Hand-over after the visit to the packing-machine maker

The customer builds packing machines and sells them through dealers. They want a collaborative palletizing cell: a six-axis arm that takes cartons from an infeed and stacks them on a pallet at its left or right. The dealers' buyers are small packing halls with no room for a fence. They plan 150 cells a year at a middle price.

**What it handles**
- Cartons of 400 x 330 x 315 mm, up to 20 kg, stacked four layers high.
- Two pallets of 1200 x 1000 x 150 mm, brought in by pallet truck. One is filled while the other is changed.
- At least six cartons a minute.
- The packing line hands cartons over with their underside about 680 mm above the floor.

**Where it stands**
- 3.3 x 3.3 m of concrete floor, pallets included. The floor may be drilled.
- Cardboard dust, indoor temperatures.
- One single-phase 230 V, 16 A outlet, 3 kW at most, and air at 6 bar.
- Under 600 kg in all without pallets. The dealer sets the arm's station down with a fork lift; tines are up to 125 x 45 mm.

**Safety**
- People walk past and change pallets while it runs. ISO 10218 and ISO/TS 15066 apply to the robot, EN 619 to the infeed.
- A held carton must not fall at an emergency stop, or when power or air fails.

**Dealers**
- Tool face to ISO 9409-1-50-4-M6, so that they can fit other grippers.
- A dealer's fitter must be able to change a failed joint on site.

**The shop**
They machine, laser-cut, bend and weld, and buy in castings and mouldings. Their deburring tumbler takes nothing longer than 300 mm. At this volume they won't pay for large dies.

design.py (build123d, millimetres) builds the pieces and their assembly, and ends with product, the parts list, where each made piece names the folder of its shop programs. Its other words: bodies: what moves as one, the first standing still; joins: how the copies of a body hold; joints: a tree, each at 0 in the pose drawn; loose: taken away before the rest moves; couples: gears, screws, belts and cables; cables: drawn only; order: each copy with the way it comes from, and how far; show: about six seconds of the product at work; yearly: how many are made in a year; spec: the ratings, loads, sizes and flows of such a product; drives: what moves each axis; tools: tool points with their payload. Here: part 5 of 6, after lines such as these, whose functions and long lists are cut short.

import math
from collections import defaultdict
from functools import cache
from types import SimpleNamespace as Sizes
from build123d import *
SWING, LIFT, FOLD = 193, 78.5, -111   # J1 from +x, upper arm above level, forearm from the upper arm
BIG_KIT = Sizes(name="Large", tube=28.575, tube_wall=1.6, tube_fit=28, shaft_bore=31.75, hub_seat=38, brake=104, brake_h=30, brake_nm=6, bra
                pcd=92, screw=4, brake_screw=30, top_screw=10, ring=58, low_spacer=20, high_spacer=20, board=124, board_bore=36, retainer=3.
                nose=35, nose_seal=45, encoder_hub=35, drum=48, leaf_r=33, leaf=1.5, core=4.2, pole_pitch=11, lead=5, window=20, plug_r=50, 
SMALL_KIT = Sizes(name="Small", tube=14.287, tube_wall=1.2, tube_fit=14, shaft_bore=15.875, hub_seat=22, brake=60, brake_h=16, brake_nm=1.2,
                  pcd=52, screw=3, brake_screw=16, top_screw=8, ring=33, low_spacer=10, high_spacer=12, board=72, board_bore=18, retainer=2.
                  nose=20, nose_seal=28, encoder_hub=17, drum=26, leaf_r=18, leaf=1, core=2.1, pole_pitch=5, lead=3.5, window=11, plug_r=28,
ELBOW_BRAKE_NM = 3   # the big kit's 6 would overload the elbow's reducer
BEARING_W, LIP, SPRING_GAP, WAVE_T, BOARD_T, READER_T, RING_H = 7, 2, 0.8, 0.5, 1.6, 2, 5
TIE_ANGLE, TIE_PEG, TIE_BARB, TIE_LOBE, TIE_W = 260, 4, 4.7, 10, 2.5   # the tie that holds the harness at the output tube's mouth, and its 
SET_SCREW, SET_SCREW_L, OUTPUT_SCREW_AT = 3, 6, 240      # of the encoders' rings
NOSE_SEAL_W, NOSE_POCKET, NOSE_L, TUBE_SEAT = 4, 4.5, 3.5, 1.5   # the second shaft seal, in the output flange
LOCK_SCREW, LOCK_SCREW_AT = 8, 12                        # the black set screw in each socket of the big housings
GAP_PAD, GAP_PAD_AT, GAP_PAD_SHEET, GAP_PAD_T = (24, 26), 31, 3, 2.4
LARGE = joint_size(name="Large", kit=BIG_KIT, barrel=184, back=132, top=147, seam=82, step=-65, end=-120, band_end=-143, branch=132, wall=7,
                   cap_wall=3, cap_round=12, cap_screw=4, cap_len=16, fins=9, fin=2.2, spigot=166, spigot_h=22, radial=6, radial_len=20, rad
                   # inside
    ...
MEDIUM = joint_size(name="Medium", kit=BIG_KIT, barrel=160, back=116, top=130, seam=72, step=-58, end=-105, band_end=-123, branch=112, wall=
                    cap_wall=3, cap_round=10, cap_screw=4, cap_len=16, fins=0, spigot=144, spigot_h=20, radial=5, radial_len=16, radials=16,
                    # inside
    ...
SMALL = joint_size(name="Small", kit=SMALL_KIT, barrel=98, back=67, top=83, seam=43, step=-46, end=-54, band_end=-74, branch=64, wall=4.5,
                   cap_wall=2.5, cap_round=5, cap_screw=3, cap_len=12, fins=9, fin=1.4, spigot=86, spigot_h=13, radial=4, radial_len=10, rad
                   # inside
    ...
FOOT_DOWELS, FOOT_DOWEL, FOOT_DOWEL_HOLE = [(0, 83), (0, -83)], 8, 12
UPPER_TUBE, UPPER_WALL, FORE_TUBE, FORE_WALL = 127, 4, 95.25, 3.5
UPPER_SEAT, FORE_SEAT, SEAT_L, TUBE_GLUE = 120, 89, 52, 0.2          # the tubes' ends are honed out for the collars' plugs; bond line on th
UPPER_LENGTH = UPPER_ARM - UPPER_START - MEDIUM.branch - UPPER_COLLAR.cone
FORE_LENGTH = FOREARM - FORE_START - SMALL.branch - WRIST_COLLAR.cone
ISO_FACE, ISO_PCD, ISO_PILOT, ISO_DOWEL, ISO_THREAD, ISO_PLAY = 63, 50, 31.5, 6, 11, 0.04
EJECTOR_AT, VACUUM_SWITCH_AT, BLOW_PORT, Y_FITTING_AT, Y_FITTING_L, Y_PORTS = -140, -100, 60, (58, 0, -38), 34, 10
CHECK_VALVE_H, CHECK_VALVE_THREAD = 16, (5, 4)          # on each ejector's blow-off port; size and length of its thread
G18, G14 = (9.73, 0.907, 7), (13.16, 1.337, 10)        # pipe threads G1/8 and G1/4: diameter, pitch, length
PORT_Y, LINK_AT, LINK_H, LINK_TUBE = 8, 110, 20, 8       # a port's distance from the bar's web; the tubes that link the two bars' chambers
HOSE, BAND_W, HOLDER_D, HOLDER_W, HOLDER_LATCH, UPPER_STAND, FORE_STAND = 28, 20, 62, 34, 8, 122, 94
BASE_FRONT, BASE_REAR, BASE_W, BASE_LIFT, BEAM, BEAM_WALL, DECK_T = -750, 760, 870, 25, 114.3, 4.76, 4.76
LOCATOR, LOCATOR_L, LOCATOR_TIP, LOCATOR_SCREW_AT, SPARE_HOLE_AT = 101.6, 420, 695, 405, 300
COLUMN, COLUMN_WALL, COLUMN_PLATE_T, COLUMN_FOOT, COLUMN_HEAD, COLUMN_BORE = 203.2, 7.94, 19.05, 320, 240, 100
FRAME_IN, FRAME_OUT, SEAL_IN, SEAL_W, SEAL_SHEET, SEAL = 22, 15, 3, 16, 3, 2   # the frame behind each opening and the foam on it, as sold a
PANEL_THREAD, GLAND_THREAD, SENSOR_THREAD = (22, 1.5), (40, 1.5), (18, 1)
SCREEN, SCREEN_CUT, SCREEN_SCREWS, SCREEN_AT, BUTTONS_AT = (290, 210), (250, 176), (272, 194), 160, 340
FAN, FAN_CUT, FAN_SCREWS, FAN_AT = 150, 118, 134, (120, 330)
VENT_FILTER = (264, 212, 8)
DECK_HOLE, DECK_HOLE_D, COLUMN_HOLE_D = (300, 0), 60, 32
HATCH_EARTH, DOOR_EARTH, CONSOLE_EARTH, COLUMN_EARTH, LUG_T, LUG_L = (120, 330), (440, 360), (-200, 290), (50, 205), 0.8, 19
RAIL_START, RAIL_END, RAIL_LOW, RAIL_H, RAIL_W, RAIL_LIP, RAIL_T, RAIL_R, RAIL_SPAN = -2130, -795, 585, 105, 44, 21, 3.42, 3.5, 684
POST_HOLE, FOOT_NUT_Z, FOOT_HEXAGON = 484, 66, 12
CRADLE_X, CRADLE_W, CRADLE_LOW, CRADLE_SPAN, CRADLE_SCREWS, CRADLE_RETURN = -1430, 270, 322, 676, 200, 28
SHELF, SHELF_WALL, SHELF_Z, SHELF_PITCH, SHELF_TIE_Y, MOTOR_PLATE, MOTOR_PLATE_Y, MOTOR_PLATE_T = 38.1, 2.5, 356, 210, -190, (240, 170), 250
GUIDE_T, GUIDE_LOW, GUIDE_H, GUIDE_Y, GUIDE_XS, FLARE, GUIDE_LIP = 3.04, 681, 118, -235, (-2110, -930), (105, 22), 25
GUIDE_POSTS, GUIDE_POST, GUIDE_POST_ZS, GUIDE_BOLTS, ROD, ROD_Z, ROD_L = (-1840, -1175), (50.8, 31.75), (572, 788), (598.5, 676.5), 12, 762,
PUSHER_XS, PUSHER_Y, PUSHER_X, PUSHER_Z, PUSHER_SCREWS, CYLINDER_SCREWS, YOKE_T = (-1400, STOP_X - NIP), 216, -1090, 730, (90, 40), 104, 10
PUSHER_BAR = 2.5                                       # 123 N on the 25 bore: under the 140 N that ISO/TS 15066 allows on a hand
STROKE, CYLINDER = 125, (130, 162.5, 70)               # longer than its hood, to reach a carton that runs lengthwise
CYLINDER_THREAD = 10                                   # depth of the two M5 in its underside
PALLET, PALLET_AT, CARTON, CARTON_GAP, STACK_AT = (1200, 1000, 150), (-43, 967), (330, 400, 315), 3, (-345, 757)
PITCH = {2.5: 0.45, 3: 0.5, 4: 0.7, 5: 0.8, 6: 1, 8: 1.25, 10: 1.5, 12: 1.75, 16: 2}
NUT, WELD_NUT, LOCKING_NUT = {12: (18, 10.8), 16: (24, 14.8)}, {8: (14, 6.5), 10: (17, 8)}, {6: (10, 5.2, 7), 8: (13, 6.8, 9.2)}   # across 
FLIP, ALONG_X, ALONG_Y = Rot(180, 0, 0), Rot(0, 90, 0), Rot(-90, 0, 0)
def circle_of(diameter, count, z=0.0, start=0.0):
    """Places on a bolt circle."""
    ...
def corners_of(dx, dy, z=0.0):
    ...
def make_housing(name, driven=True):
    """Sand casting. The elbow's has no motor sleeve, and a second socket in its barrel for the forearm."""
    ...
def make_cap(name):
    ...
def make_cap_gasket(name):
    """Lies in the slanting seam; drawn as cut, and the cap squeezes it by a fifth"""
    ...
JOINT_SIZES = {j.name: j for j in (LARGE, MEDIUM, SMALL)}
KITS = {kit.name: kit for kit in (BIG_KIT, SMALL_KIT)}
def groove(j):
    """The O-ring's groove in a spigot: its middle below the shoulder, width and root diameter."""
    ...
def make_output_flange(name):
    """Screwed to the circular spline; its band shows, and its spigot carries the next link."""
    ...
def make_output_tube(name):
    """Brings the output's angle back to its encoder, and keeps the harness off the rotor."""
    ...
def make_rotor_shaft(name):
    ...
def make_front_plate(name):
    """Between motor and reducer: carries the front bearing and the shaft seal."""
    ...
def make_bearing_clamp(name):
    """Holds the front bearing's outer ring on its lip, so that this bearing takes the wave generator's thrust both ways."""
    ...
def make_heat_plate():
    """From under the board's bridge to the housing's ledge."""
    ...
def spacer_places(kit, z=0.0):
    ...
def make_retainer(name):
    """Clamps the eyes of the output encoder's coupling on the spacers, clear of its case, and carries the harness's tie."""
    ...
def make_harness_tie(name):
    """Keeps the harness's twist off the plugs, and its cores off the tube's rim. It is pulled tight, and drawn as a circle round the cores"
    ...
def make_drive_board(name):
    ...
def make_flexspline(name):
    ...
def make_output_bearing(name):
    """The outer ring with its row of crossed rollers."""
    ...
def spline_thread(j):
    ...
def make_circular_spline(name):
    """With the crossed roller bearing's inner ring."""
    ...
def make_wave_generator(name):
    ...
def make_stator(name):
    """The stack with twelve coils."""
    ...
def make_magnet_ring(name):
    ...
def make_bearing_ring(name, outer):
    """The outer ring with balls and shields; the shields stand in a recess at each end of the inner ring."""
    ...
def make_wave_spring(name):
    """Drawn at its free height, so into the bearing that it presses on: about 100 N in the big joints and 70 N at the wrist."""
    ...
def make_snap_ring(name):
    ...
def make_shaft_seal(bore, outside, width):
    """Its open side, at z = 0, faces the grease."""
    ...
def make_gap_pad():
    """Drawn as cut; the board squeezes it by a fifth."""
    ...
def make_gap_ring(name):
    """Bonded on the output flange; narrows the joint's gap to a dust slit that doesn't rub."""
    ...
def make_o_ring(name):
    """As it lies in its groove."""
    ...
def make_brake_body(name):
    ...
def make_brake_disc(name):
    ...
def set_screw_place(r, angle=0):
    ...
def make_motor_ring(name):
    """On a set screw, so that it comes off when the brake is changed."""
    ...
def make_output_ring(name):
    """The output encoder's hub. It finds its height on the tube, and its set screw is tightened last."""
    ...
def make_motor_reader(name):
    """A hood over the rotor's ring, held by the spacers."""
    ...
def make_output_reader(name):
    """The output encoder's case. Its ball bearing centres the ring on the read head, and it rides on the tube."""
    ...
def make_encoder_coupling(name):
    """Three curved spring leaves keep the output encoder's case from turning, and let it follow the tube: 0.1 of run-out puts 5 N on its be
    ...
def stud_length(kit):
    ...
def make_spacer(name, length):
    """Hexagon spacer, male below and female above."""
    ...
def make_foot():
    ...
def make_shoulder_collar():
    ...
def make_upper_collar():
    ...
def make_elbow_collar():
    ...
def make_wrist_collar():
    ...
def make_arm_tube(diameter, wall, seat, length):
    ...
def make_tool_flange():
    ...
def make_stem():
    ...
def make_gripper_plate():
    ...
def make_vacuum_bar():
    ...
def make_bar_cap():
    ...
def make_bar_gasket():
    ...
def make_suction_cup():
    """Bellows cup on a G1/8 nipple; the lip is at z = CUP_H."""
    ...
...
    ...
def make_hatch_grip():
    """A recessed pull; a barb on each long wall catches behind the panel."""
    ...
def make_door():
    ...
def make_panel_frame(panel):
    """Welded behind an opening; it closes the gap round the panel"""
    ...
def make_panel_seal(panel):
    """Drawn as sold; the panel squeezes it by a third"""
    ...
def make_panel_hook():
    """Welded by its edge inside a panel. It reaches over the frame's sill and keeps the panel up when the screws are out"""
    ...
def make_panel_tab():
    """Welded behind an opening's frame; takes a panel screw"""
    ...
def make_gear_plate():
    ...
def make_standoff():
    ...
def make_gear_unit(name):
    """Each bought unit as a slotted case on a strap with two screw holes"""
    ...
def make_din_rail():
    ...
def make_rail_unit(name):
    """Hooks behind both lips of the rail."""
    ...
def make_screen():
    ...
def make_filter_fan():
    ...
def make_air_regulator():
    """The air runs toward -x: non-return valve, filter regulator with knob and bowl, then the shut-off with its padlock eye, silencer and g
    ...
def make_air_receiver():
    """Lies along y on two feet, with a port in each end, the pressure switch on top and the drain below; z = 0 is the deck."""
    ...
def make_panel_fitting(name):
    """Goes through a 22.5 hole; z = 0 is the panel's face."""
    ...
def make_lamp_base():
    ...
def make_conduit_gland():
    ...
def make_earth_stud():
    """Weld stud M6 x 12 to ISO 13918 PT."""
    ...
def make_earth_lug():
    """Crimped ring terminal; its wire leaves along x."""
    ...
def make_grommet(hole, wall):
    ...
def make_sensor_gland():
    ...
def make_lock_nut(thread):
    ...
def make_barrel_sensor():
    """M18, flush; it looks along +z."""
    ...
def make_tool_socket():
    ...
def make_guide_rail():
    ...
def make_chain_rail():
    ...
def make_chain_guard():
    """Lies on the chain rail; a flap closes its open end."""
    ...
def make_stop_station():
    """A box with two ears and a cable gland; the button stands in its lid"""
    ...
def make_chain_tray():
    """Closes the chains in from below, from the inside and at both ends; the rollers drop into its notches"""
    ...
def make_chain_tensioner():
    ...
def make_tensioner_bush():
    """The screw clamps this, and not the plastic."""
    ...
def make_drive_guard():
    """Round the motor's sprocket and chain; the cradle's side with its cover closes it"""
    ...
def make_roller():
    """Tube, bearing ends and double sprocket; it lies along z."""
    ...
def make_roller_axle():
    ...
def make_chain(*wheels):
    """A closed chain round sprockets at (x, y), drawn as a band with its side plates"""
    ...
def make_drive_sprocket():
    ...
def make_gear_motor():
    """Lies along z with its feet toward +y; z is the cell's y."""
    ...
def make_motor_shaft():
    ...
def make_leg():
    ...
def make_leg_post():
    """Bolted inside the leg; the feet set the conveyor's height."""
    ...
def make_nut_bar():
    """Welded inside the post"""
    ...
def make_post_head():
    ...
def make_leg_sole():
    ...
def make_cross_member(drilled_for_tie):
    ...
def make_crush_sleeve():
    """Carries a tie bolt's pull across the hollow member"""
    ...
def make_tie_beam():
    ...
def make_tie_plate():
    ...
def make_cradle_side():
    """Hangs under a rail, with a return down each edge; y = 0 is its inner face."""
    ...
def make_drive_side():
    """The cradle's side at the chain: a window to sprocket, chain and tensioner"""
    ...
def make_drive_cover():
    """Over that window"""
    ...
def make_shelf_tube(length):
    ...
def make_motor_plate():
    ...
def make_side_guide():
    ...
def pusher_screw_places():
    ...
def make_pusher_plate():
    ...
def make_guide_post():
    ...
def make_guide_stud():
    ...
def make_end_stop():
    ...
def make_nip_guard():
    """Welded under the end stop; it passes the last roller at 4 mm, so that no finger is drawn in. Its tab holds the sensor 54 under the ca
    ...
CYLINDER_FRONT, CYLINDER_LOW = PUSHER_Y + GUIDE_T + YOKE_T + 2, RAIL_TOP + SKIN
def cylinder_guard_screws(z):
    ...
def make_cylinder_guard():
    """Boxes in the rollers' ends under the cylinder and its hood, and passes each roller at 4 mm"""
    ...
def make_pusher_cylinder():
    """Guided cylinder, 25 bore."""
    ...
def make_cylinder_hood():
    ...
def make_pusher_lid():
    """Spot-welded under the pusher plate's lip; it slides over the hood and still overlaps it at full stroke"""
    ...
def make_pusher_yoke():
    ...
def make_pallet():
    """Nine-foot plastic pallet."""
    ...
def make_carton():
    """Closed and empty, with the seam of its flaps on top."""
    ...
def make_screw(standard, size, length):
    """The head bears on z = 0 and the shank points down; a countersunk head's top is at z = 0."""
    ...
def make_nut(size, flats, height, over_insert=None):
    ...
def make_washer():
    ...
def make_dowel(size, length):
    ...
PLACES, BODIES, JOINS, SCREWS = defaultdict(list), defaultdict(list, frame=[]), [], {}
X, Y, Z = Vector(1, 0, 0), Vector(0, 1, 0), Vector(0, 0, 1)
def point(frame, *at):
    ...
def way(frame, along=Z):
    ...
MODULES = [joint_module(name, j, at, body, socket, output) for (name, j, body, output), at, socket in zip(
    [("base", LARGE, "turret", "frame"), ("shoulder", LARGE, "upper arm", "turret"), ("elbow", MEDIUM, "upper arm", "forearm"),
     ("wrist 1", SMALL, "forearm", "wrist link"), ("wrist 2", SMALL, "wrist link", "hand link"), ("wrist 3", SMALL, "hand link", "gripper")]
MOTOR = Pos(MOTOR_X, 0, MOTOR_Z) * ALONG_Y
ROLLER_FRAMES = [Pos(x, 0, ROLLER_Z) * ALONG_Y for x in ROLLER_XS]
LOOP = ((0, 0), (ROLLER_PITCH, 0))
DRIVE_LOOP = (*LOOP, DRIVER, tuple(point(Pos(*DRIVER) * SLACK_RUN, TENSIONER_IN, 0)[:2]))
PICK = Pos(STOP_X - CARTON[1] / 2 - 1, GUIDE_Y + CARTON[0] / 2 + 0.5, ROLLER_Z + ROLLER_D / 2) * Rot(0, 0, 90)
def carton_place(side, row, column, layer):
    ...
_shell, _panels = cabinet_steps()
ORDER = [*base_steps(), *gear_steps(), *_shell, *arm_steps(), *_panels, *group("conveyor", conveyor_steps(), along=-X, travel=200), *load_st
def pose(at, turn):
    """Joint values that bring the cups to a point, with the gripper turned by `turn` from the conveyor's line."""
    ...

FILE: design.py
def show():
    """One carton from the end stop to the far pallet's third layer, within each drive's speed: seven cartons a minute."""
    pick, place = PICK.position + Z * (CARTON[2] + 1), carton_place(1, 1, 1, 2).position + Z * CARTON[2]
    over_the_pallet, home = pose(place + Z * 350, 90), dict.fromkeys(pose(pick, 0), 0)
    moves = [({"conveyor": 270}, 0.6), ({**pose(pick + Z * 200, 0), "pusher": PUSHER_Y - GUIDE_Y - CARTON[0] - 1}, 0.9), ({**pose(pick, 0), "pusher": 0}, 0.9), (pose(pick + Z * 450, 0), 0.9),
             (over_the_pallet, 1.6), (pose(place, 90), 0.9), (over_the_pallet, 0.6), ({**home, "wrist 2": 25, "conveyor": 900}, 1.6), (home, 0.4)]
    return [{"move": move, "seconds": seconds} for move, seconds in moves]


if __name__ == "__main__":
    assembly = Compound(children=[
        *[p * make_housing("Large") for p in PLACES["Large housing"]],  # Large housing
        *[p * make_stator("Large") for p in PLACES["Large stator"]],  # Large stator
        *[p * make_rotor_shaft("Large") for p in PLACES["Large rotor shaft"]],  # Large rotor shaft
        *[p * make_magnet_ring("Large") for p in PLACES["Large magnet ring"]],  # Large magnet ring
        *[p * make_bearing_ring("Large", outer=True) for p in PLACES["Large bearing outer ring"]],  # Large bearing outer ring
        *[p * make_bearing_ring("Large", outer=False) for p in PLACES["Large bearing inner ring"]],  # Large bearing inner ring
        *[p * make_front_plate("Large") for p in PLACES["Large front plate"]],  # Large front plate
        *[p * make_bearing_clamp("Large") for p in PLACES["Large bearing clamp"]],  # Large bearing clamp
        *[p * make_snap_ring("Large") for p in PLACES["Large snap ring"]],  # Large snap ring
        *[p * make_shaft_seal(LARGE.journal, LARGE.bearing, BEARING_W) for p in PLACES["Large shaft seal"]],  # Large shaft seal
        *[p * make_flexspline("Large") for p in PLACES["Large flexspline"]],  # Large flexspline
        *[p * make_output_bearing("Large") for p in PLACES["Large output bearing"]],  # Large output bearing
        *[p * make_circular_spline("Large") for p in PLACES["Large circular spline"]],  # Large circular spline
        *[p * make_wave_generator("Large") for p in PLACES["Large wave generator"]],  # Large wave generator
        *[p * make_output_flange("Large") for p in PLACES["Large output flange"]],  # Large output flange
        *[p * make_shaft_seal(BIG_KIT.nose, BIG_KIT.nose_seal, NOSE_SEAL_W) for p in PLACES["Large output seal"]],  # Large output seal
        *[p * make_output_tube("Large") for p in PLACES["Large output tube"]],  # Large output tube
        *[p * make_gap_ring("Large") for p in PLACES["Large gap ring"]],  # Large gap ring
        *[p * make_brake_body("Large") for p in PLACES["Large brake body"]],  # Large brake body
        *[p * make_brake_disc("Large") for p in PLACES["Large brake disc"]],  # Large brake disc
        *[p * make_motor_ring("Large") for p in PLACES["Large motor encoder ring"]],  # Large motor encoder ring
        *[p * make_output_ring("Large") for p in PLACES["Large output encoder ring"]],  # Large output encoder ring
        *[p * make_dowel(BIG_KIT.dowel, BIG_KIT.dowel_l) for p in PLACES["Large reducer dowel"]],  # Large reducer dowel
        *[p * make_retainer("Large") for p in PLACES["Large retainer"]],  # Large retainer
        *[p * make_harness_tie("Large") for p in PLACES["Large harness tie"]],  # Large harness tie
        *[p * make_wave_spring("Large") for p in PLACES["Large wave spring"]],  # Large wave spring
        *[p * make_o_ring("Large") for p in PLACES["Large O-ring"]],  # Large O-ring
        *[p * make_motor_reader("Large") for p in PLACES["Large motor encoder reader"]],  # Large motor encoder reader
        *[p * make_spacer("Large", 20) for p in PLACES["Spacer M4x20"]],  # Spacer M4x20
        *[p * make_drive_board("Large") for p in PLACES["Large drive board"]],  # Large drive board
        *[p * make_heat_plate() for p in PLACES["Heat plate"]],  # Heat plate
        *[p * make_gap_pad() for p in PLACES["Gap pad"]],  # Gap pad
        *[p * make_output_reader("Large") for p in PLACES["Large output encoder reader"]],  # Large output encoder reader
        *[p * make_encoder_coupling("Large") for p in PLACES["Large output encoder coupling"]],  # Large output encoder coupling
        *[p * make_cap_gasket("Large") for p in PLACES["Large cap gasket"]],  # Large cap gasket
        *[p * make_cap("Large") for p in PLACES["Large cap"]],  # Large cap
        *[p * make_housing("Medium") for p in PLACES["Medium housing"]],  # Medium housing
        *[p * make_stator("Medium") for p in PLACES["Medium stator"]],  # Medium stator
        *[p * make_rotor_shaft("Medium") for p in PLACES["Medium rotor shaft"]],  # Medium rotor shaft
        *[p * make_magnet_ring("Medium") for p in PLACES["Medium magnet ring"]],  # Medium magnet ring
        *[p * make_bearing_ring("Medium", outer=True) for p in PLACES["Medium bearing outer ring"]],  # Medium bearing outer ring
        *[p * make_bearing_ring("Medium", outer=False) for p in PLACES["Medium bearing inner ring"]],  # Medium bearing inner ring
        *[p * make_front_plate("Medium") for p in PLACES["Medium front plate"]],  # Medium front plate
        *[p * make_bearing_clamp("Medium") for p in PLACES["Medium bearing clamp"]],  # Medium bearing clamp
        *[p * make_snap_ring("Medium") for p in PLACES["Medium snap ring"]],  # Medium snap ring
        *[p * make_shaft_seal(MEDIUM.journal, MEDIUM.bearing, BEARING_W) for p in PLACES["Medium shaft seal"]],  # Medium shaft seal
        *[p * make_flexspline("Medium") for p in PLACES["Medium flexspline"]],  # Medium flexspline
        *[p * make_output_bearing("Medium") for p in PLACES["Medium output bearing"]],  # Medium output bearing
        *[p * make_circular_spline("Medium") for p in PLACES["Medium circular spline"]],  # Medium circular spline
        *[p * make_wave_generator("Medium") for p in PLACES["Medium wave generator"]],  # Medium wave generator
        *[p * make_output_flange("Medium") for p in PLACES["Medium output flange"]],  # Medium output flange
        *[p * make_output_tube("Medium") for p in PLACES["Medium output tube"]],  # Medium output tube
        *[p * make_gap_ring("Medium") for p in PLACES["Medium gap ring"]],  # Medium gap ring
        *[p * make_brake_body("Large") for p in PLACES["Medium brake body"]],  # Medium brake body
        *[p * make_brake_disc("Large") for p in PLACES["Medium brake disc"]],  # Medium brake disc
        *[p * make_harness_tie("Medium") for p in PLACES["Medium harness tie"]],  # Medium harness tie
        *[p * make_wave_spring("Medium") for p in PLACES["Medium wave spring"]],  # Medium wave spring
        *[p * make_o_ring("Medium") for p in PLACES["Medium O-ring"]],  # Medium O-ring
        *[p * make_cap_gasket("Medium") for p in PLACES["Medium cap gasket"]],  # Medium cap gasket
        *[p * make_cap("Medium") for p in PLACES["Medium cap"]],  # Medium cap
        *[p * make_housing("Small") for p in PLACES["Small housing"]],  # Small housing
        *[p * make_stator("Small") for p in PLACES["Small stator"]],  # Small stator
        *[p * make_rotor_shaft("Small") for p in PLACES["Small rotor shaft"]],  # Small rotor shaft
        *[p * make_magnet_ring("Small") for p in PLACES["Small magnet ring"]],  # Small magnet ring
        *[p * make_bearing_ring("Small", outer=True) for p in PLACES["Small bearing outer ring"]],  # Small bearing outer ring
        *[p * make_bearing_ring("Small", outer=False) for p in PLACES["Small bearing inner ring"]],  # Small bearing inner ring
        *[p * make_front_plate("Small") for p in PLACES["Small front plate"]],  # Small front plate
        *[p * make_bearing_clamp("Small") for p in PLACES["Small bearing clamp"]],  # Small bearing clamp
        *[p * make_snap_ring("Small") for p in PLACES["Small snap ring"]],  # Small snap ring
        *[p * make_shaft_seal(SMALL.journal, SMALL.bearing, BEARING_W) for p in PLACES["Small shaft seal"]],  # Small shaft seal
        *[p * make_flexspline("Small") for p in PLACES["Small flexspline"]],  # Small flexspline
        *[p * make_output_bearing("Small") for p in PLACES["Small output bearing"]],  # Small output bearing
        *[p * make_circular_spline("Small") for p in PLACES["Small circular spline"]],  # Small circular spline
        *[p * make_wave_generator("Small") for p in PLACES["Small wave generator"]],  # Small wave generator
        *[p * make_output_flange("Small") for p in PLACES["Small output flange"]],  # Small output flange
        *[p * make_shaft_seal(SMALL_KIT.nose, SMALL_KIT.nose_seal, NOSE_SEAL_W) for p in PLACES["Small output seal"]],  # Small output seal
        *[p * make_output_tube("Small") for p in PLACES["Small output tube"]],  # Small output tube
        *[p * make_gap_ring("Small") for p in PLACES["Small gap ring"]],  # Small gap ring
        *[p * make_brake_body("Small") for p in PLACES["Small brake body"]],  # Small brake body
        *[p * make_brake_disc("Small") for p in PLACES["Small brake disc"]],  # Small brake disc
        *[p * make_motor_ring("Small") for p in PLACES["Small motor encoder ring"]],  # Small motor encoder ring
        *[p * make_output_ring("Small") for p in PLACES["Small output encoder ring"]],  # Small output encoder ring
        *[p * make_dowel(SMALL_KIT.dowel, SMALL_KIT.dowel_l) for p in PLACES["Small reducer dowel"]],  # Small reducer dowel
        *[p * make_retainer("Small") for p in PLACES["Small retainer"]],  # Small retainer
        *[p * make_harness_tie("Small") for p in PLACES["Small harness tie"]],  # Small harness tie
        *[p * make_wave_spring("Small") for p in PLACES["Small wave spring"]],  # Small wave spring
        *[p * make_o_ring("Small") for p in PLACES["Small O-ring"]],  # Small O-ring
        *[p * make_motor_reader("Small") for p in PLACES["Small motor encoder reader"]],  # Small motor encoder reader
        *[p * make_spacer("Small", 10) for p in PLACES["Spacer M3x10"]],  # Spacer M3x10
        *[p * make_drive_board("Small") for p in PLACES["Small drive board"]],  # Small drive board
        *[p * make_spacer("Small", 12) for p in PLACES["Spacer M3x12"]],  # Spacer M3x12
        *[p * make_output_reader("Small") for p in PLACES["Small output encoder reader"]],  # Small output encoder reader
        *[p * make_encoder_coupling("Small") for p in PLACES["Small output encoder coupling"]],  # Small output encoder coupling
        *[p * make_cap_gasket("Small") for p in PLACES["Small cap gasket"]],  # Small cap gasket
        *[p * make_cap("Small") for p in PLACES["Small cap"]],  # Small cap
        *[p * make_cabinet_front() for p in PLACES["Cabinet front"]],  # Cabinet front
        *[p * make_near_side() for p in PLACES["Near side"]],  # Near side
        *[p * make_far_side() for p in PLACES["Far side"]],  # Far side
        *[p * make_console() for p in PLACES["Console"]],  # Console
        *[p * make_vent_filter() for p in PLACES["Vent filter"]],  # Vent filter
        *[p * make_panel_tab() for p in PLACES["Panel tab"]],  # Panel tab
        *[p * make_panel_frame("Hatch") for p in PLACES["Hatch frame"]],  # Hatch frame
        *[p * make_panel_seal("Hatch") for p in PLACES["Hatch seal"]],  # Hatch seal
        *[p * make_panel_frame("Door") for p in PLACES["Door frame"]],  # Door frame
        *[p * make_panel_seal("Door") for p in PLACES["Door seal"]],  # Door seal
        *[p * make_panel_hook() for p in PLACES["Panel hook"]],  # Panel hook
        *[p * make_hatch() for p in PLACES["Hatch"]],  # Hatch
        *[p * make_earth_stud() for p in PLACES["Earth stud"]],  # Earth stud
        *[p * make_earth_lug() for p in PLACES["Earth lug"]],  # Earth lug
        *[p * make_nut(6, *LOCKING_NUT[6]) for p in PLACES["Locking nut M6"]],  # Locking nut M6
        *[p * make_hatch_grip() for p in PLACES["Hatch grip"]],  # Hatch grip
        *[p * make_door() for p in PLACES["Door"]],  # Door
        *[p * make_panel_fitting("Start button") for p in PLACES["Start button"]],  # Start button
        *[p * make_lock_nut(22) for p in PLACES["Lock nut M22"]],  # Lock nut M22
        *[p * make_panel_fitting("Stop button") for p in PLACES["Stop button"]],  # Stop button
        *[p * make_panel_fitting("Reset button") for p in PLACES["Reset button"]],  # Reset button
        *[p * make_panel_fitting("Release button") for p in PLACES["Release button"]],  # Release button
        *[p * make_panel_fitting("Emergency stop") for p in PLACES["Emergency stop"]],  # Emergency stop
        *[p * make_panel_fitting("Main switch") for p in PLACES["Main switch"]],  # Main switch
        *[p * make_panel_fitting("Mains gland") for p in PLACES["Mains gland"]],  # Mains gland
        *[p * make_panel_fitting("Air inlet") for p in PLACES["Air inlet"]],  # Air inlet
        *[p * make_lamp_base() for p in PLACES["Lamp base"]],  # Lamp base
        *[p * make_panel_fitting("Dome lamp") for p in PLACES["Dome lamp"]],  # Dome lamp
        *[p * make_screen() for p in PLACES["Touch screen"]],  # Touch screen
        *[p * make_filter_fan() for p in PLACES["Filter fan"]],  # Filter fan
        *[p * make_conduit_gland() for p in PLACES["Conduit gland"]],  # Conduit gland
        *[p * make_lock_nut(40) for p in PLACES["Lock nut M40"]],  # Lock nut M40
        *[p * make_washer() for p in PLACES["Washer M8"]],  # Washer M8
        *[p * make_side_beam() for p in PLACES["Side beam"]],  # Side beam
        *[p * make_end_beam() for p in PLACES["End beam"]],  # End beam
        *[p * make_inner_beam() for p in PLACES["Inner beam"]],  # Inner beam
        *[p * make_fork_pocket() for p in PLACES["Fork pocket"]],  # Fork pocket
        *[p * make_deck() for p in PLACES["Deck"]],  # Deck
        *[p * make_column_foot() for p in PLACES["Column foot"]],  # Column foot
        *[p * make_column() for p in PLACES["Column"]],  # Column
        *[p * make_column_head() for p in PLACES["Column head"]],  # Column head
        *[p * make_roof_gasket() for p in PLACES["Roof gasket"]],  # Roof gasket
        *[p * make_dowel(FOOT_DOWEL, 20) for p in PLACES["Foot dowel"]],  # Foot dowel
        *[p * make_pallet_stop() for p in PLACES["Pallet stop"]],  # Pallet stop
        *[p * make_anchor_bracket() for p in PLACES["Anchor bracket"]],  # Anchor bracket
        *[p * make_nut(8, *WELD_NUT[8]) for p in PLACES["Weld nut M8"]],  # Weld nut M8
        *[p * make_grommet(DECK_HOLE_D, DECK_T) for p in PLACES["Deck grommet"]],  # Deck grommet
        *[p * make_grommet(COLUMN_HOLE_D, COLUMN_WALL) for p in PLACES["Column grommet"]],  # Column grommet
        *[p * make_levelling_foot(12, 70, 13, 48) for p in PLACES["Base foot"]],  # Base foot
        *[p * make_foot_sole(70) for p in PLACES["Base foot sole"]],  # Base foot sole
        *[p * make_nut(12, *NUT[12]) for p in PLACES["Nut M12"]],  # Nut M12
        *[p * make_locator() for p in PLACES["Pallet locator"]],  # Pallet locator
        *[p * make_tube_plug(LOCATOR) for p in PLACES["Locator plug"]],  # Locator plug
        *[p * make_tube_plug(BEAM) for p in PLACES["Beam plug"]],  # Beam plug
        *[p * make_nut(10, *WELD_NUT[10]) for p in PLACES["Weld nut M10"]],  # Weld nut M10
        *[p * make_sensor_gland() for p in PLACES["Sensor gland"]],  # Sensor gland
        *[p * make_barrel_sensor() for p in PLACES["Pallet sensor"]],  # Pallet sensor
        *[p * make_lock_nut(18) for p in PLACES["Lock nut M18"]],  # Lock nut M18
        *[p * make_standoff() for p in PLACES["Standoff"]],  # Standoff
        *[p * make_gear_plate() for p in PLACES["Gear plate"]],  # Gear plate
        *[p * make_din_rail() for p in PLACES["DIN rail"]],  # DIN rail
        *[p * make_gear_unit("Robot controller") for p in PLACES["Robot controller"]],  # Robot controller
        *[p * make_gear_unit("Arm supply") for p in PLACES["Arm supply"]],  # Arm supply
        *[p * make_gear_unit("Inverter") for p in PLACES["Inverter"]],  # Inverter
        *[p * make_gear_unit("Dump resistor") for p in PLACES["Dump resistor"]],  # Dump resistor
        *[p * make_air_regulator() for p in PLACES["Air regulator"]],  # Air regulator
        *[p * make_air_receiver() for p in PLACES["Air receiver"]],  # Air receiver
        *[p * make_gear_unit("Battery unit") for p in PLACES["Battery unit"]],  # Battery unit

        *[p * make_gear_unit("Valve block") for p in PLACES["Valve block"]],  # Valve block
        *[p * make_gear_unit("Pusher regulator") for p in PLACES["Pusher regulator"]],  # Pusher regulator
        *[p * make_rail_unit("Breaker") for p in PLACES["Breaker"]],  # Breaker
        *[p * make_rail_unit("Control supply") for p in PLACES["Control supply"]],  # Control supply
        *[p * make_rail_unit("Safety relay") for p in PLACES["Safety relay"]],  # Safety relay
        *[p * make_rail_unit("Contactor") for p in PLACES["Contactor"]],  # Contactor
        *[p * make_rail_unit("Battery relay") for p in PLACES["Battery relay"]],  # Battery relay
        *[p * make_rail_unit("Terminal block") for p in PLACES["Terminal block"]],  # Terminal block
        *[p * make_foot() for p in PLACES["Foot"]],  # Foot
        *[p * make_arm_tube(UPPER_TUBE, UPPER_WALL, UPPER_SEAT, UPPER_LENGTH) for p in PLACES["Upper arm tube"]],  # Upper arm tube
        *[p * make_band_clamp(UPPER_TUBE) for p in PLACES["Upper arm band clamp"]],  # Upper arm band clamp
        *[p * make_hose_holder(UPPER_TUBE, UPPER_STAND) for p in PLACES["Upper arm hose holder"]],  # Upper arm hose holder
        *[p * make_shoulder_collar() for p in PLACES["Shoulder collar"]],  # Shoulder collar
        *[p * make_upper_collar() for p in PLACES["Upper collar"]],  # Upper collar
        *[p * make_housing("Medium", driven=False) for p in PLACES["Elbow housing"]],  # Elbow housing
        *[p * make_arm_tube(FORE_TUBE, FORE_WALL, FORE_SEAT, FORE_LENGTH) for p in PLACES["Forearm tube"]],  # Forearm tube
        *[p * make_band_clamp(FORE_TUBE) for p in PLACES["Forearm band clamp"]],  # Forearm band clamp
        *[p * make_hose_holder(FORE_TUBE, FORE_STAND) for p in PLACES["Forearm hose holder"]],  # Forearm hose holder
        *[p * make_elbow_collar() for p in PLACES["Elbow collar"]],  # Elbow collar
        *[p * make_wrist_collar() for p in PLACES["Wrist collar"]],  # Wrist collar
        *[p * make_gripper_plate() for p in PLACES["Gripper plate"]],  # Gripper plate
        *[p * make_vacuum_bar() for p in PLACES["Vacuum bar"]],  # Vacuum bar
        *[p * make_bar_gasket() for p in PLACES["Bar gasket"]],  # Bar gasket
        *[p * make_bar_cap() for p in PLACES["Bar cap"]],  # Bar cap
        *[p * make_suction_cup() for p in PLACES["Suction cup"]],  # Suction cup
        *[p * make_ejector() for p in PLACES["Ejector"]],  # Ejector
        *[p * make_check_valve() for p in PLACES["Blow-off check valve"]],  # Blow-off check valve
        *[p * make_y_fitting() for p in PLACES["Y fitting"]],  # Y fitting
        *[p * make_vacuum_switch() for p in PLACES["Vacuum switch"]],  # Vacuum switch
        *[p * make_link_fitting() for p in PLACES["Link fitting"]],  # Link fitting
        *[p * make_tool_flange() for p in PLACES["Tool flange"]],  # Tool flange
        *[p * make_dowel(ISO_DOWEL, 12) for p in PLACES["Tool dowel"]],  # Tool dowel
        *[p * make_stem() for p in PLACES["Stem"]],  # Stem
        *[p * make_hose_tie() for p in PLACES["Hose tie"]],  # Hose tie
        *[p * make_tool_socket() for p in PLACES["Tool socket"]],  # Tool socket
        *[p * make_tie_beam() for p in PLACES["Tie beam"]],  # Tie beam
        *[p * make_tie_plate() for p in PLACES["Tie plate"]],  # Tie plate
        *[p * make_cross_member(drilled_for_tie=True) for p in PLACES["Lower cross member"]],  # Lower cross member
        *[p * make_cross_member(drilled_for_tie=False) for p in PLACES["Upper cross member"]],  # Upper cross member
        *[p * make_crush_sleeve() for p in PLACES["Crush sleeve"]],  # Crush sleeve
        *[p * make_leg() for p in PLACES["Leg"]],  # Leg
        *[p * make_leg_sole() for p in PLACES["Leg sole"]],  # Leg sole
        *[p * make_leg_post() for p in PLACES["Leg post"]],  # Leg post
        *[p * make_post_head() for p in PLACES["Post head"]],  # Post head
        *[p * make_nut_bar() for p in PLACES["Nut bar"]],  # Nut bar
        *[p * make_levelling_foot(16, 100, 26, 170, FOOT_HEXAGON) for p in PLACES["Conveyor foot"]],  # Conveyor foot
        *[p * make_foot_sole(100) for p in PLACES["Conveyor foot sole"]],  # Conveyor foot sole
        *[p * make_nut(16, *NUT[16]) for p in PLACES["Nut M16"]],  # Nut M16
        *[p * make_shelf_tube(CRADLE_SPAN) for p in PLACES["Shelf tube"]],  # Shelf tube
        *[p * make_cradle_side() for p in PLACES["Cradle side"]],  # Cradle side
        *[p * make_drive_side() for p in PLACES["Drive side"]],  # Drive side
        *[p * make_drive_cover() for p in PLACES["Drive cover"]],  # Drive cover
        *[p * make_shelf_tube(SHELF_PITCH - SHELF) for p in PLACES["Shelf tie"]],  # Shelf tie
        *[p * make_motor_plate() for p in PLACES["Motor plate"]],  # Motor plate
        *[p * make_gear_motor() for p in PLACES["Gear motor"]],  # Gear motor
        *[p * make_motor_shaft() for p in PLACES["Motor shaft"]],  # Motor shaft
        *[p * make_drive_sprocket() for p in PLACES["Drive sprocket"]],  # Drive sprocket
        *[p * make_drive_guard() for p in PLACES["Drive guard"]],  # Drive guard
        *[p * make_chain_tensioner() for p in PLACES["Chain tensioner"]],  # Chain tensioner
        *[p * make_tensioner_bush() for p in PLACES["Tensioner bush"]],  # Tensioner bush
        *[p * make_guide_rail() for p in PLACES["Guide rail"]],  # Guide rail
        *[p * make_nut(8, *LOCKING_NUT[8]) for p in PLACES["Locking nut M8"]],  # Locking nut M8
        *[p * make_chain_rail() for p in PLACES["Chain rail"]],  # Chain rail
        *[p * make_chain_tray() for p in PLACES["Chain tray"]],  # Chain tray
        *[p * make_roller_axle() for p in PLACES["Roller axle"]],  # Roller axle
        *[p * make_roller() for p in PLACES["Roller"]],  # Roller
        *[p * make_chain(*LOOP) for p in PLACES["Roller chain"]],  # Roller chain
        *[p * make_chain(*DRIVE_LOOP) for p in PLACES["Drive chain"]],  # Drive chain
        *[p * make_chain_guard() for p in PLACES["Chain guard"]],  # Chain guard
        *[p * make_stop_station() for p in PLACES["Stop station"]],  # Stop station
        *[p * make_panel_fitting("Emergency stop") for p in PLACES["Conveyor emergency stop"]],  # Conveyor emergency stop
        *[p * make_end_stop() for p in PLACES["End stop"]],  # End stop
        *[p * make_nip_guard() for p in PLACES["Nip guard"]],  # Nip guard
        *[p * make_barrel_sensor() for p in PLACES["Carton sensor"]],  # Carton sensor
        *[p * make_pusher_cylinder() for p in PLACES["Pusher cylinder"]],  # Pusher cylinder
        *[p * make_pusher_yoke() for p in PLACES["Pusher yoke"]],  # Pusher yoke
        *[p * make_cylinder_hood() for p in PLACES["Cylinder hood"]],  # Cylinder hood
        *[p * make_cylinder_guard() for p in PLACES["Cylinder guard"]],  # Cylinder guard
        *[p * make_pusher_plate() for p in PLACES["Pusher plate"]],  # Pusher plate
        *[p * make_pusher_lid() for p in PLACES["Pusher lid"]],  # Pusher lid
        *[p * make_side_guide() for p in PLACES["Side guide"]],  # Side guide
        *[p * make_guide_stud() for p in PLACES["Guide stud"]],  # Guide stud
        *[p * make_guide_post() for p in PLACES["Guide post"]],  # Guide post
        *[p * make_pallet() for p in PLACES["Pallet"]],  # Pallet
        *[p * make_carton() for p in PLACES["Carton"]],  # Carton
        *[p * make_screw("ISO7380", 3, 6) for p in PLACES["Button screw M3x6"]],  # Button screw M3x6
        *[p * make_screw("ISO7380", 4, 8) for p in PLACES["Button screw M4x8"]],  # Button screw M4x8
        *[p * make_screw("ISO7380", 5, 8) for p in PLACES["Button screw M5x8"]],  # Button screw M5x8
        *[p * make_screw("ISO7380", 5, 12) for p in PLACES["Button screw M5x12"]],  # Button screw M5x12
        *[p * make_screw("ISO7380", 6, 10) for p in PLACES["Button screw M6x10"]],  # Button screw M6x10
        *[p * make_screw("ISO7380", 6, 16) for p in PLACES["Button screw M6x16"]],  # Button screw M6x16
        *[p * make_screw("ISO7380", 8, 16) for p in PLACES["Button screw M8x16"]],  # Button screw M8x16
        *[p * make_screw("ISO7380", 8, 20) for p in PLACES["Button screw M8x20"]],  # Button screw M8x20
        *[p * make_screw("ISO4762", 3, 8) for p in PLACES["Cap screw M3x8"]],  # Cap screw M3x8
        *[p * make_screw("ISO4762", 3, 12) for p in PLACES["Cap screw M3x12"]],  # Cap screw M3x12
        *[p * make_screw("ISO4762", 3, 16) for p in PLACES["Cap screw M3x16"]],  # Cap screw M3x16
        *[p * make_screw("ISO4762", 3, 20) for p in PLACES["Cap screw M3x20"]],  # Cap screw M3x20
        *[p * make_screw("ISO4762", 3, 30) for p in PLACES["Cap screw M3x30"]],  # Cap screw M3x30
        *[p * make_screw("ISO4762", 4, 8) for p in PLACES["Cap screw M4x8"]],  # Cap screw M4x8
        *[p * make_screw("ISO4762", 4, 10) for p in PLACES["Cap screw M4x10"]],  # Cap screw M4x10
        *[p * make_screw("ISO4762", 4, 16) for p in PLACES["Cap screw M4x16"]],  # Cap screw M4x16
        *[p * make_screw("ISO4762", 4, 30) for p in PLACES["Cap screw M4x30"]],  # Cap screw M4x30
        *[p * make_screw("ISO4762", 5, 25) for p in PLACES["Cap screw M5x25"]],  # Cap screw M5x25
        *[p * make_screw("ISO4762", 5, 45) for p in PLACES["Cap screw M5x45"]],  # Cap screw M5x45
        *[p * make_screw("ISO4762", 6, 16) for p in PLACES["Cap screw M6x16"]],  # Cap screw M6x16
        *[p * make_screw("ISO4762", 6, 20) for p in PLACES["Cap screw M6x20"]],  # Cap screw M6x20
        *[p * make_screw("ISO4762", 6, 30) for p in PLACES["Cap screw M6x30"]],  # Cap screw M6x30
        *[p * make_screw("ISO4762", 6, 45) for p in PLACES["Cap screw M6x45"]],  # Cap screw M6x45
        *[p * make_screw("ISO4762", 6, 50) for p in PLACES["Cap screw M6x50"]],  # Cap screw M6x50
        *[p * make_screw("ISO4762", 8, 16) for p in PLACES["Cap screw M8x16"]],  # Cap screw M8x16
        *[p * make_screw("ISO4762", 8, 20) for p in PLACES["Cap screw M8x20"]],  # Cap screw M8x20
        *[p * make_screw("ISO4762", 8, 25) for p in PLACES["Cap screw M8x25"]],  # Cap screw M8x25
        *[p * make_screw("ISO4762", 8, 50) for p in PLACES["Cap screw M8x50"]],  # Cap screw M8x50
        *[p * make_screw("ISO4762", 8, 65) for p in PLACES["Cap screw M8x65"]],  # Cap screw M8x65
        *[p * make_screw("ISO4762", 8, 90) for p in PLACES["Cap screw M8x90"]],  # Cap screw M8x90
        *[p * make_screw("ISO4762", 10, 20) for p in PLACES["Cap screw M10x20"]],  # Cap screw M10x20
        *[p * make_screw("ISO4762", 12, 45) for p in PLACES["Cap screw M12x45"]],  # Cap screw M12x45
        *[p * make_screw("ISO10642", 4, 10) for p in PLACES["Countersunk screw M4x10"]],  # Countersunk screw M4x10
        *[p * make_screw("ISO10642", 5, 16) for p in PLACES["Countersunk screw M5x16"]],  # Countersunk screw M5x16
        *[p * make_screw("ISO10642", 5, 20) for p in PLACES["Countersunk screw M5x20"]],  # Countersunk screw M5x20
        *[p * make_screw("ISO10642", 6, 20) for p in PLACES["Countersunk screw M6x20"]],  # Countersunk screw M6x20
        *[p * make_screw("ISO4026", 3, 6) for p in PLACES["Set screw M3x6"]],  # Set screw M3x6
        *[p * make_screw("ISO4026", 8, 8) for p in PLACES["Set screw M8x8"]],  # Set screw M8x8
    ])


# ================================================================ product
PEARL, CABINET_GREY, FRAME_GREY, STAND_GREY, RED, TEAL = "#e6e5e0 paint", "#cdd0cb paint", "#c6c8c5 paint", "#414246 paint", "#d42520 plastic", "#15565a paint"
ALLOY, STEEL, SHEET, STAINLESS = "aluminium 6061-T6", "mild steel S235", "steel DC01", "stainless steel 304"


def made(material, finish, *names):
    return {name: {"folder": name.lower().replace(" ", "_"), "material": material, "finish": finish} for name in names}


def bought(name, finish, grams=None, **more):
    return {"bought": name, "finish": finish, **({"grams": round(grams, 1)} if grams else {}), **more}


def thread(size, at, length, male=False, pitch=None):
    """A thread that runs in from a place along its -z."""
    return {"male": male, "d": size, "pitch": pitch or PITCH[size], "from": point(at, 0, 0, 0), "to": point(at, 0, 0, -length)}


def joint_pieces(j):
    n, reducer = j.name, f"strain wave reducer size {j.gear_size}, {j.ratio}:1, hollow shaft, with sealed crossed roller bearing, ground pilots, a clocking hole and an O-ring in each mounting face"
    motor, bearing = f"frameless torque motor {j.stator} x {j.stack}, 48 V {j.watts} W, with winding thermistor", f"BEARING {j.bearing_name}" if j is SMALL else f"ball bearing {j.bearing_name}-2Z, {j.journal} x {j.bearing} x {BEARING_W}"
    spline_threads = [thread(j.gear_screw, p * FLIP, spline_thread(j)) for p in circle_of(j.spline_pcd, j.spline_screws, j.spline_face)]
    return {**made("aluminium A356", PEARL, f"{n} housing"), **made("PC-ABS", RED, f"{n} cap"), **made("rubber NBR", "black rubber", f"{n} cap gasket"), **made("ABS", "#8c8c88 plastic", f"{n} gap ring"),
            **made(ALLOY, PEARL, f"{n} output flange"), **made(ALLOY, "aluminium", f"{n} output tube", f"{n} front plate"), **made("alloy steel 42CrMo4", "steel", f"{n} rotor shaft"),
            **made(STAINLESS, "stainless steel", f"{n} bearing clamp"), f"{n} snap ring": bought(f"snap ring SW {j.journal}", "blackened steel", material="spring steel", flexible=True),
            f"{n} flexspline": bought(reducer, "steel", 0.08 * j.gear_g), f"{n} output bearing": bought(reducer, "blackened steel", 0.29 * j.gear_g),
            f"{n} circular spline": bought(reducer, "steel", 0.5 * j.gear_g, threads=spline_threads), f"{n} wave generator": bought(reducer, "steel", 0.13 * j.gear_g),
            f"{n} stator": bought(motor + ", stator", "copper", 0.78 * j.motor_g), f"{n} magnet ring": bought(motor + ", rotor", "blackened steel", 0.22 * j.motor_g),
            f"{n} bearing outer ring": bought(bearing, "steel"), f"{n} bearing inner ring": bought(bearing, "steel"),
            f"{n} wave spring": bought(f"wave spring washer for bearing {j.bearing_name}, {j.waves} waves", "blackened steel", material="spring steel", flexible=True),
            f"{n} shaft seal": bought(f"radial shaft seal {j.journal} x {j.bearing} x {BEARING_W}", "black rubber", material="rubber NBR"),
            f"{n} harness tie": bought(f"push-mount cable tie {TIE_W} with stand-off, for a hole of {TIE_PEG}", "black plastic", material="PA6"),
            f"{n} O-ring": bought(f"ORING {groove(j)[2]:g}x{j.cord:g}", "black rubber", material="rubber NBR")}


def brake_pieces(n, kit, newton_metres):
    brake = f"spring-applied brake {newton_metres} N m, 48 V coil, sliding hub {kit.hub_seat} with two flats"
    return {f"{n} brake body": bought(brake, "blackened steel", 0.85 * kit.brake_g, threads=[thread(kit.screw, p, 3 * kit.screw) for p in spacer_places(kit, kit.brake_h)]),
            f"{n} brake disc": bought(brake, "steel", 0.15 * kit.brake_g)}


def kit_pieces(kit):
    n = kit.name
    motor, output = f"incremental ring encoder {kit.ring}, 5 V", f"absolute hollow-shaft encoder {kit.ring - 2} with its own ball bearing and spring coupling, 19 bit, 5 V"
    spacers = {f"Spacer M{kit.screw}x{length}": bought(f"hexagon spacer M{kit.screw} x {length}, male-female", "brass", material="brass C360",
                                                       threads=[thread(kit.screw, Pos(), stud_length(kit), True), thread(kit.screw, Pos(0, 0, length), stud_length(kit) + 1.5)])
               for length in (kit.low_spacer, kit.high_spacer)}
    return {**made("FR4", "#1c6b35 plastic", f"{n} drive board"), **made("aluminium 5052-H32", "aluminium", f"{n} retainer"), **spacers,
            f"{n} reducer dowel": {"bought": f"ISO2338 {kit.dowel}x{kit.dowel_l}"},
            **brake_pieces(n, kit, kit.brake_nm),
            f"{n} motor encoder ring": bought(motor + ", magnetic ring on a set-screw hub", "blackened steel", kit.ring / 2,
                                              threads=[thread(SET_SCREW, set_screw_place(kit.ring / 2), (kit.ring - kit.hub_seat + 2.5) / 2)]),
            f"{n} motor encoder reader": bought(motor + ", read head", "black plastic", kit.ring / 4),
            f"{n} output encoder ring": bought(output, "blackened steel", kit.ring, threads=[thread(SET_SCREW, set_screw_place(kit.ring / 2 - 1, OUTPUT_SCREW_AT), (kit.ring - kit.tube_fit) / 2 - 1)]),
            f"{n} output encoder reader": bought(output, "aluminium", material=ALLOY),
            f"{n} output encoder coupling": bought(output, "stainless steel", material="stainless spring steel 301"),
            f"{n} output seal": bought(f"radial shaft seal {kit.nose} x {kit.nose_seal} x {NOSE_SEAL_W}", "black rubber", material="rubber NBR")}


def fitting(name, finish, grams, size=PANEL_THREAD, length=16):
    return bought(name, finish, grams, threads=[thread(size[0], Pos(), length, True, size[1])])


ROLLER_NAME, MOTOR_NAME, CYLINDER_NAME = "conveyor roller 50 x 684 with double sprocket 08B z14", "gear motor 230 V 3~ 200 W, 115 rpm, foot mounted", f"guided air cylinder 25 x {STROKE} with two end switches"
STATION_NAME, TENSIONER_NAME = "emergency stop station 68 x 68, two NC contacts, 24 V", "round chain rider 36 for 08B, UHMW-PE on a steel bush"
BASE_FOOT_NAME, CONVEYOR_FOOT_NAME = "levelling foot M12, pad 70 with a bonded anti-slip sole", "levelling foot M16, pad 100 with a bonded anti-slip sole"
PIECES = {
    **{name: spec for j in JOINT_SIZES.values() for name, spec in joint_pieces(j).items()}, **{name: spec for kit in KITS.values() for name, spec in kit_pieces(kit).items()},
    **brake_pieces("Medium", BIG_KIT, ELBOW_BRAKE_NM),
    **made("aluminium A356", PEARL, "Elbow housing"), **made("aluminium 1050-H14", "aluminium", "Heat plate"),
    "Gap pad": bought(f"self-adhesive thermal gap pad {GAP_PAD[0]} x {GAP_PAD[1]} x {GAP_PAD_SHEET}, 6 W/mK", "#7f9cc0 rubber", material="silicone"),
    **made(ALLOY, PEARL, "Foot", "Upper arm tube", "Forearm tube", "Shoulder collar", "Upper collar", "Elbow collar", "Wrist collar", "Tool flange"),
    **made(ALLOY, "#d9dadb paint", "Stem", "Gripper plate"), **made("aluminium 6063-T6", "#dfe0e1 paint", "Vacuum bar"), **made(ALLOY, TEAL, "Bar cap"), **made("rubber NBR", "black rubber", "Bar gasket"),
    **made(STEEL, CABINET_GREY, "End beam", "Side beam", "Inner beam", "Fork pocket", "Deck", "Pallet locator", "Column", "Column foot", "Column head", "Pallet stop", "Anchor bracket"),
    **made(SHEET, CABINET_GREY, "Near side", "Far side", "Cabinet front", "Console", "Hatch", "Door", "Hatch frame", "Door frame", "Chain guard", "Chain tray", "Cylinder hood"),
    **made(STEEL, CABINET_GREY, "Panel tab", "Panel hook", "Drive guard"), **made("foam", "black rubber", "Roof gasket"), **made(SHEET, FRAME_GREY, "Drive cover"), **made(SHEET, STAND_GREY, "Cylinder guard"),
    **{f"{panel} seal": bought(f"self-adhesive soft foam tape {SEAL_W} x {SEAL_SHEET}", "black rubber", material="foam") for panel in OPENINGS},
    **made("aluminium 5052-H32", "aluminium", "Gear plate"),
    **made(STEEL, FRAME_GREY, "Guide rail", "Chain rail", "Cradle side", "Drive side", "Shelf tube", "Shelf tie", "Motor plate"), **made(ALLOY, FRAME_GREY, "Guide post"),
    **made(STEEL, STAND_GREY, "Leg", "Leg post", "Post head", "Leg sole", "Lower cross member", "Upper cross member", "Tie beam", "Tie plate", "Nut bar", "Crush sleeve"),
    **made(STAINLESS, "stainless steel", "Side guide", "Pusher plate", "Pusher lid", "End stop", "Nip guard"),
    **{piece: {"bought": name, "finish": "blackened steel" if "M10" in name else "zinc steel"} for piece, name in SCREWS.items() if "ISO402" not in name},
    f"Set screw M{LOCK_SCREW}x{LOCK_SCREW}": bought(f"ISO4026 M{LOCK_SCREW}x{LOCK_SCREW}", "blackened steel"),
    f"Set screw M{SET_SCREW}x{SET_SCREW_L}": bought(f"set screw M{SET_SCREW} x {SET_SCREW_L} with a nylon tip", "blackened steel", material="bolt steel 23MnB4", threads=[thread(SET_SCREW, Pos(), SET_SCREW_L, True)]),
    **{f"Nut M{size}": {"bought": f"ISO4032 M{size}"} for size in NUT}, **{f"Locking nut M{size}": {"bought": f"ISO7040 M{size}"} for size in LOCKING_NUT}, "Washer M8": {"bought": "ISO7089 M8"},
    **{f"Weld nut M{size}": bought(f"weld nut DIN 929 M{size}", "steel", material=STEEL, threads=[thread(size, Pos(0, 0, height), height)]) for size, (_, height) in WELD_NUT.items()},
    "Earth stud": bought("weld stud M6 x 12 for an earth wire", "copper", material=STEEL, threads=[thread(6, Pos(0, 0, 12), 12 - LUG_T, True)]),
    "Earth lug": bought("ring terminal M6, 2.5 mm2", "zinc steel", material="copper"),
    "Foot dowel": {"bought": "ISO2338 8x20"}, "Tool dowel": {"bought": "ISO2338 6x12"},
    "Tool socket": bought("M8 socket, 4 female contacts, 60 V 4 A, M12 x 1 body", "steel", 10, threads=[thread(12, Pos(), 12, True, 1)]),
    "Suction cup": bought("bellows suction cup 45 with G1/8 nipple and self-closing valve", "#0d6152 plastic", 28, material="silicone", threads=[thread(G18[0], Pos(), G18[2], True, G18[1])]),
    "Ejector": bought("multistage vacuum ejector G1/4, 6 bar, 130 L/min, with vacuum non-return valve, separate blow-off port and silencer", "brass", 130,
                      threads=[thread(G14[0], Pos(), G14[2], True, G14[1]), thread(CHECK_VALVE_THREAD[0], Pos(0, 0, BLOW_PORT), CHECK_VALVE_THREAD[1] + 2)]),
    "Blow-off check valve": bought("check valve M5 with push-in 4, opens at 1.5 bar", "steel", 7, threads=[thread(CHECK_VALVE_THREAD[0], Pos(), CHECK_VALVE_THREAD[1], True)]),
    "Y fitting": bought("push-in Y fitting, 6 to 2 x 4", "white plastic", 8),
    "Link fitting": bought(f"push-in fitting G1/8, tube {LINK_TUBE}", "brass", 15, threads=[thread(G18[0], Pos(), G18[2], True, G18[1])]),
    "Vent filter": bought(f"filter mat {VENT_FILTER[0]} x {VENT_FILTER[1]} in a frame on adhesive hook tape", "white plastic", 80),
    "Vacuum switch": bought("vacuum switch G1/8, 24 V", "steel", 30, threads=[thread(G18[0], Pos(), G18[2], True, G18[1])]),
    **{f"{link} {piece}": bought(f"hose holder 28 on a band clamp {tube:.0f}", finish, grams) for link, tube in (("Upper arm", UPPER_TUBE), ("Forearm", FORE_TUBE))
       for piece, finish, grams in (("band clamp", "stainless steel", 130), ("hose holder", "black plastic", 70))},
    "Hose tie": bought("double loop cable tie", "black plastic", material="PA6", flexible=True),
    "Base foot": bought(BASE_FOOT_NAME, "zinc steel", 190, threads=[thread(12, Pos(0, 0, 48), 35, True)]), "Base foot sole": bought(BASE_FOOT_NAME, "black rubber", material="rubber NBR"),
    "Conveyor foot": bought(CONVEYOR_FOOT_NAME, "#b9b08a paint", 550, threads=[thread(16, Pos(0, 0, 170), 144 - FOOT_HEXAGON, True)]),
    "Conveyor foot sole": bought(CONVEYOR_FOOT_NAME, "black rubber", material="rubber NBR"),
    "Locator plug": bought("tube plug 101.6 square", "#cdd0cb plastic", material="LDPE"), "Beam plug": bought("tube plug 114.3 square", "#cdd0cb plastic", material="LDPE"),
    "Pallet sensor": fitting("photoelectric sensor M18, 24 V", "steel", 50, SENSOR_THREAD, 36), "Carton sensor": fitting("photoelectric sensor M18, 24 V, 10 to 100 mm with background suppression", "steel", 50, SENSOR_THREAD, 36),
    "Sensor gland": fitting("cable gland M18 x 1", "black plastic", 8, SENSOR_THREAD, 8),
    "Deck grommet": bought(f"rubber grommet {DECK_HOLE_D}", "black rubber", material="rubber"), "Column grommet": bought(f"rubber grommet {COLUMN_HOLE_D}", "black rubber", material="rubber"),
    "Conduit gland": fitting("conduit gland M40 for hose 28", "black plastic", 25, GLAND_THREAD, 14),
    **{f"Lock nut M{size}": bought(f"lock nut M{size} x {pitch}", "black plastic", material="PA6", threads=[thread(size, Pos(0, 0, 5), 5, False, pitch)]) for size, pitch in (PANEL_THREAD, GLAND_THREAD, SENSOR_THREAD)},
    "Start button": fitting("push button 22, green, 24 V", "#1f9d45 plastic", 40), "Stop button": fitting("push button 22, red, 24 V", "#c0281e plastic", 40),
    "Reset button": fitting("push button 22, blue, 24 V", "#2a50c8 plastic", 40), "Release button": fitting("push button 22, white, hold to run, two NO contacts, 48 V 2 A", "white plastic", 40),
    "Emergency stop": fitting("emergency stop button 22, two NC contacts, 24 V", "#c0281e plastic", 70), "Main switch": fitting("main switch 230 V 25 A, two poles", "#e0b020 plastic", 110),
    "Stop station": bought(STATION_NAME, "#e0b020 plastic", 130), "Conveyor emergency stop": bought(STATION_NAME, "#c0281e plastic", 70),
    "Mains gland": fitting("cable gland 22 with strain relief", "black plastic", 15), "Air inlet": fitting("bulkhead push-in fitting 10", "brass", 50),
    "Hatch grip": bought("recessed snap-in pull 150 x 45", "#d6d6cc plastic", material="ABS"),
    "Dome lamp": fitting("dome signal lamp 50, three colours, 24 V 2 W", "white plastic", 45), "Lamp base": bought("base ring for dome signal lamp 50", "black plastic", 15),
    "Touch screen": bought("touch panel 10 inch, 24 V 12 W", "#24262a plastic", 1100, threads=[thread(4, p * FLIP, 7.5) for p in corners_of(*SCREEN_SCREWS)]),
    "Filter fan": bought("filter fan 150, 24 V 6 W", "#b4b6b4 plastic", 450, threads=[thread(4, p * FLIP, 9) for p in corners_of(FAN_SCREWS, FAN_SCREWS)]),
    "Robot controller": bought("robot controller with safety inputs and safety-rated joint limits from two encoders, 24 V 40 W; 48 V arm output with precharge, 40 A limit and 50 A fuse", "#33363b paint", 4500), "Arm supply": bought("power supply 230 V to 48 V 3000 W, fan cooled", "aluminium", 4000),
    "Inverter": bought("inverter 230 V 400 W", "#33363b plastic", 900), "Dump resistor": bought("braking resistor 3 ohm 200 W", "aluminium", 450),
    "Battery unit": bought("battery buffer 48 V 1.2 Ah, sealed lead, with charger, deep-discharge cut-off and two outputs fused 2 A", "#33363b paint", 3000),
    "Battery relay": bought("relay on a DIN socket, 24 V coil, one NO contact 60 V DC 3 A", "#77797c plastic", 70),
    "Air regulator": bought("air service unit G3/8: non-return valve, filter regulator 6 bar, lockable shut-off and dump valve, gauge on its outlet", "#33363b plastic", 800,
                            threads=[thread(4, p * FLIP, 9) for p in REGULATOR_HOLES]),
    "Air receiver": bought("air receiver 10 L, 11 bar, with safety valve, automatic drain and pressure switch 24 V", "#2a50c8 paint", 5500),
    "Valve block": bought("valve block 24 V: two bistable 3/2, one 2/2 normally shut, and on a supply of its own a 5/2 behind a spring-return exhaust valve", "aluminium", 900),
    "Pusher regulator": bought(f"pressure regulator G1/8, preset and sealed at {PUSHER_BAR} bar, relieving, with reverse flow", "aluminium", 150),
    "Standoff": bought("spacer sleeve 8.4 x 20 x 8", "zinc steel", material=STEEL), "DIN rail": bought("DIN rail 35 x 7.5", "zinc steel", 140), "Breaker": bought("circuit breaker 230 V 16 A, two poles", "white plastic", 220),
    "Control supply": bought("power supply 230 V to 24 V 120 W", "aluminium", 600), "Safety relay": bought("safety relay, two channels, four outputs, monitored reset, 24 V", "#e0b020 plastic", 190),
    "Contactor": bought("contactor 63 A, AC and DC, with mirror contact, 24 V coil", "#77797c plastic", 420), "Terminal block": bought("terminal block with earth terminals", "#77797c plastic", 250),
    "Roller": bought(ROLLER_NAME, "chrome", 1500), "Roller axle": bought(ROLLER_NAME, "steel", 900, threads=[thread(8, Pos(0, 0, RAIL_SPAN / 2), 16), thread(8, Pos(0, 0, -RAIL_SPAN / 2) * FLIP, 16)]),
    "Roller chain": bought("roller chain 08B-1, 30 links", "blackened steel", 260), "Drive chain": bought("roller chain 08B-1, 52 links", "blackened steel", 450),
    "Chain tensioner": bought(TENSIONER_NAME, "#2f7d45 plastic", material="HDPE"), "Tensioner bush": bought(TENSIONER_NAME, "zinc steel", material=STEEL),
    "Drive sprocket": bought("sprocket 08B z14, bore 18 with keyway", "blackened steel", 230),
    "Gear motor": bought(MOTOR_NAME, "#1b1c1f paint", 7500), "Motor shaft": bought(MOTOR_NAME, "steel", 170),
    "Pusher cylinder": bought(CYLINDER_NAME, "#c9cbc8 paint", 1500, threads=[thread(5, p, CYLINDER_THREAD) for p in cylinder_guard_screws(CYLINDER_LOW)]),
    "Pusher yoke": bought(CYLINDER_NAME, "steel", 800, threads=[thread(4, p * Pos(0, 0, -GUIDE_T), YOKE_T) for p in pusher_screw_places()]),
    "Guide stud": bought(f"weld stud M{ROD} x {ROD_L}, stainless", "stainless steel", material=STAINLESS, threads=[thread(ROD, Pos(0, 0, ROD_L), ROD_L - 10, True)]),
    "Pallet": bought("plastic pallet 1200 x 1000, nine feet", "#3d58b5 plastic", 9000, material="HDPE", prop=True),
    "Carton": bought("carton 400 x 330 x 315", "#ab8550 paint", 450, material="card", prop=True),
}

# Each axis: the body it stands on, the one it moves, its direction in the housing's frame, and its range from the pose as drawn.
# There are no hard stops: the controller keeps these ranges, and its safety planes keep the arm off the cabinet, the conveyor and itself.
AXES = [("frame", "turret", 1, -175 - (SWING - 180), 175 - (SWING - 180)), ("turret", "upper arm", 1, -85 - LIFT, 265 - LIFT), ("upper arm", "forearm", 1, -160 - FOLD, 160 - FOLD),
        ("forearm", "wrist link", -1, -175 + LIFT + FOLD, 175 + LIFT + FOLD), ("wrist link", "hand link", 1, -85, 265), ("hand link", "gripper", 1, -175 + (SWING - 180), 175 + (SWING - 180))]
hinge = lambda name, on, moves, at, along=Z: {"name": name, "type": "hinge", "on": on, "moves": moves, "at": point(at, 0, 0, 0), "axis": way(at, along)}
gearing = lambda m, moves, sign: {"follows": m.rotor, "drive": m.name, "unit": True, "ratio": (m.j.ratio + 1) * (sign if moves == m.output else -sign),
                                  "between": [m.reducer[3], m.reducer[2 if moves == m.output else 0]]}   # the circular spline is the output
chain = lambda k, drive, wheel, belt: {"follows": f"roller {k + 1}", "drive": drive, "between": [wheel, f"Roller-{k + 1}"], "belt": belt}

product = {
    "name": "Collaborative palletizing cell", "yearly": 150, "pieces": PIECES, "bodies": dict(BODIES), "joins": JOINS,
    "joints": [*({**hinge(m.name, on, moves, m.at, sign * Z), "range": [low, high]} for m, (on, moves, sign, low, high) in zip(MODULES, AXES)),
               *(hinge(m.rotor, m.body, m.rotor, m.at) for m in MODULES),
               hinge("conveyor", "frame", "conveyor drive", MOTOR), *(hinge(f"roller {k + 1}", "frame", f"roller {k + 1}", at) for k, at in enumerate(ROLLER_FRAMES)),
               {"name": "pusher", "type": "slide", "on": "frame", "moves": "pusher", "at": [PUSHER_X, PUSHER_Y, PUSHER_Z], "axis": [0, -1, 0], "range": [0, STROKE]},
               {"name": "carton", "type": "slide", "on": "frame", "moves": "waiting carton", "at": point(PICK, 0, 0, 0), "axis": [0, 0, 1], "range": [0, 200], "loose": True},
               *({"name": name, "type": "slide", "on": "frame", "moves": name, "at": [PALLET_AT[0], side * PALLET_AT[1], 0], "axis": [0, side, 0], "range": [0, 300], "loose": True}
                 for name, side in (("near pallet", -1), ("far pallet", 1)))],
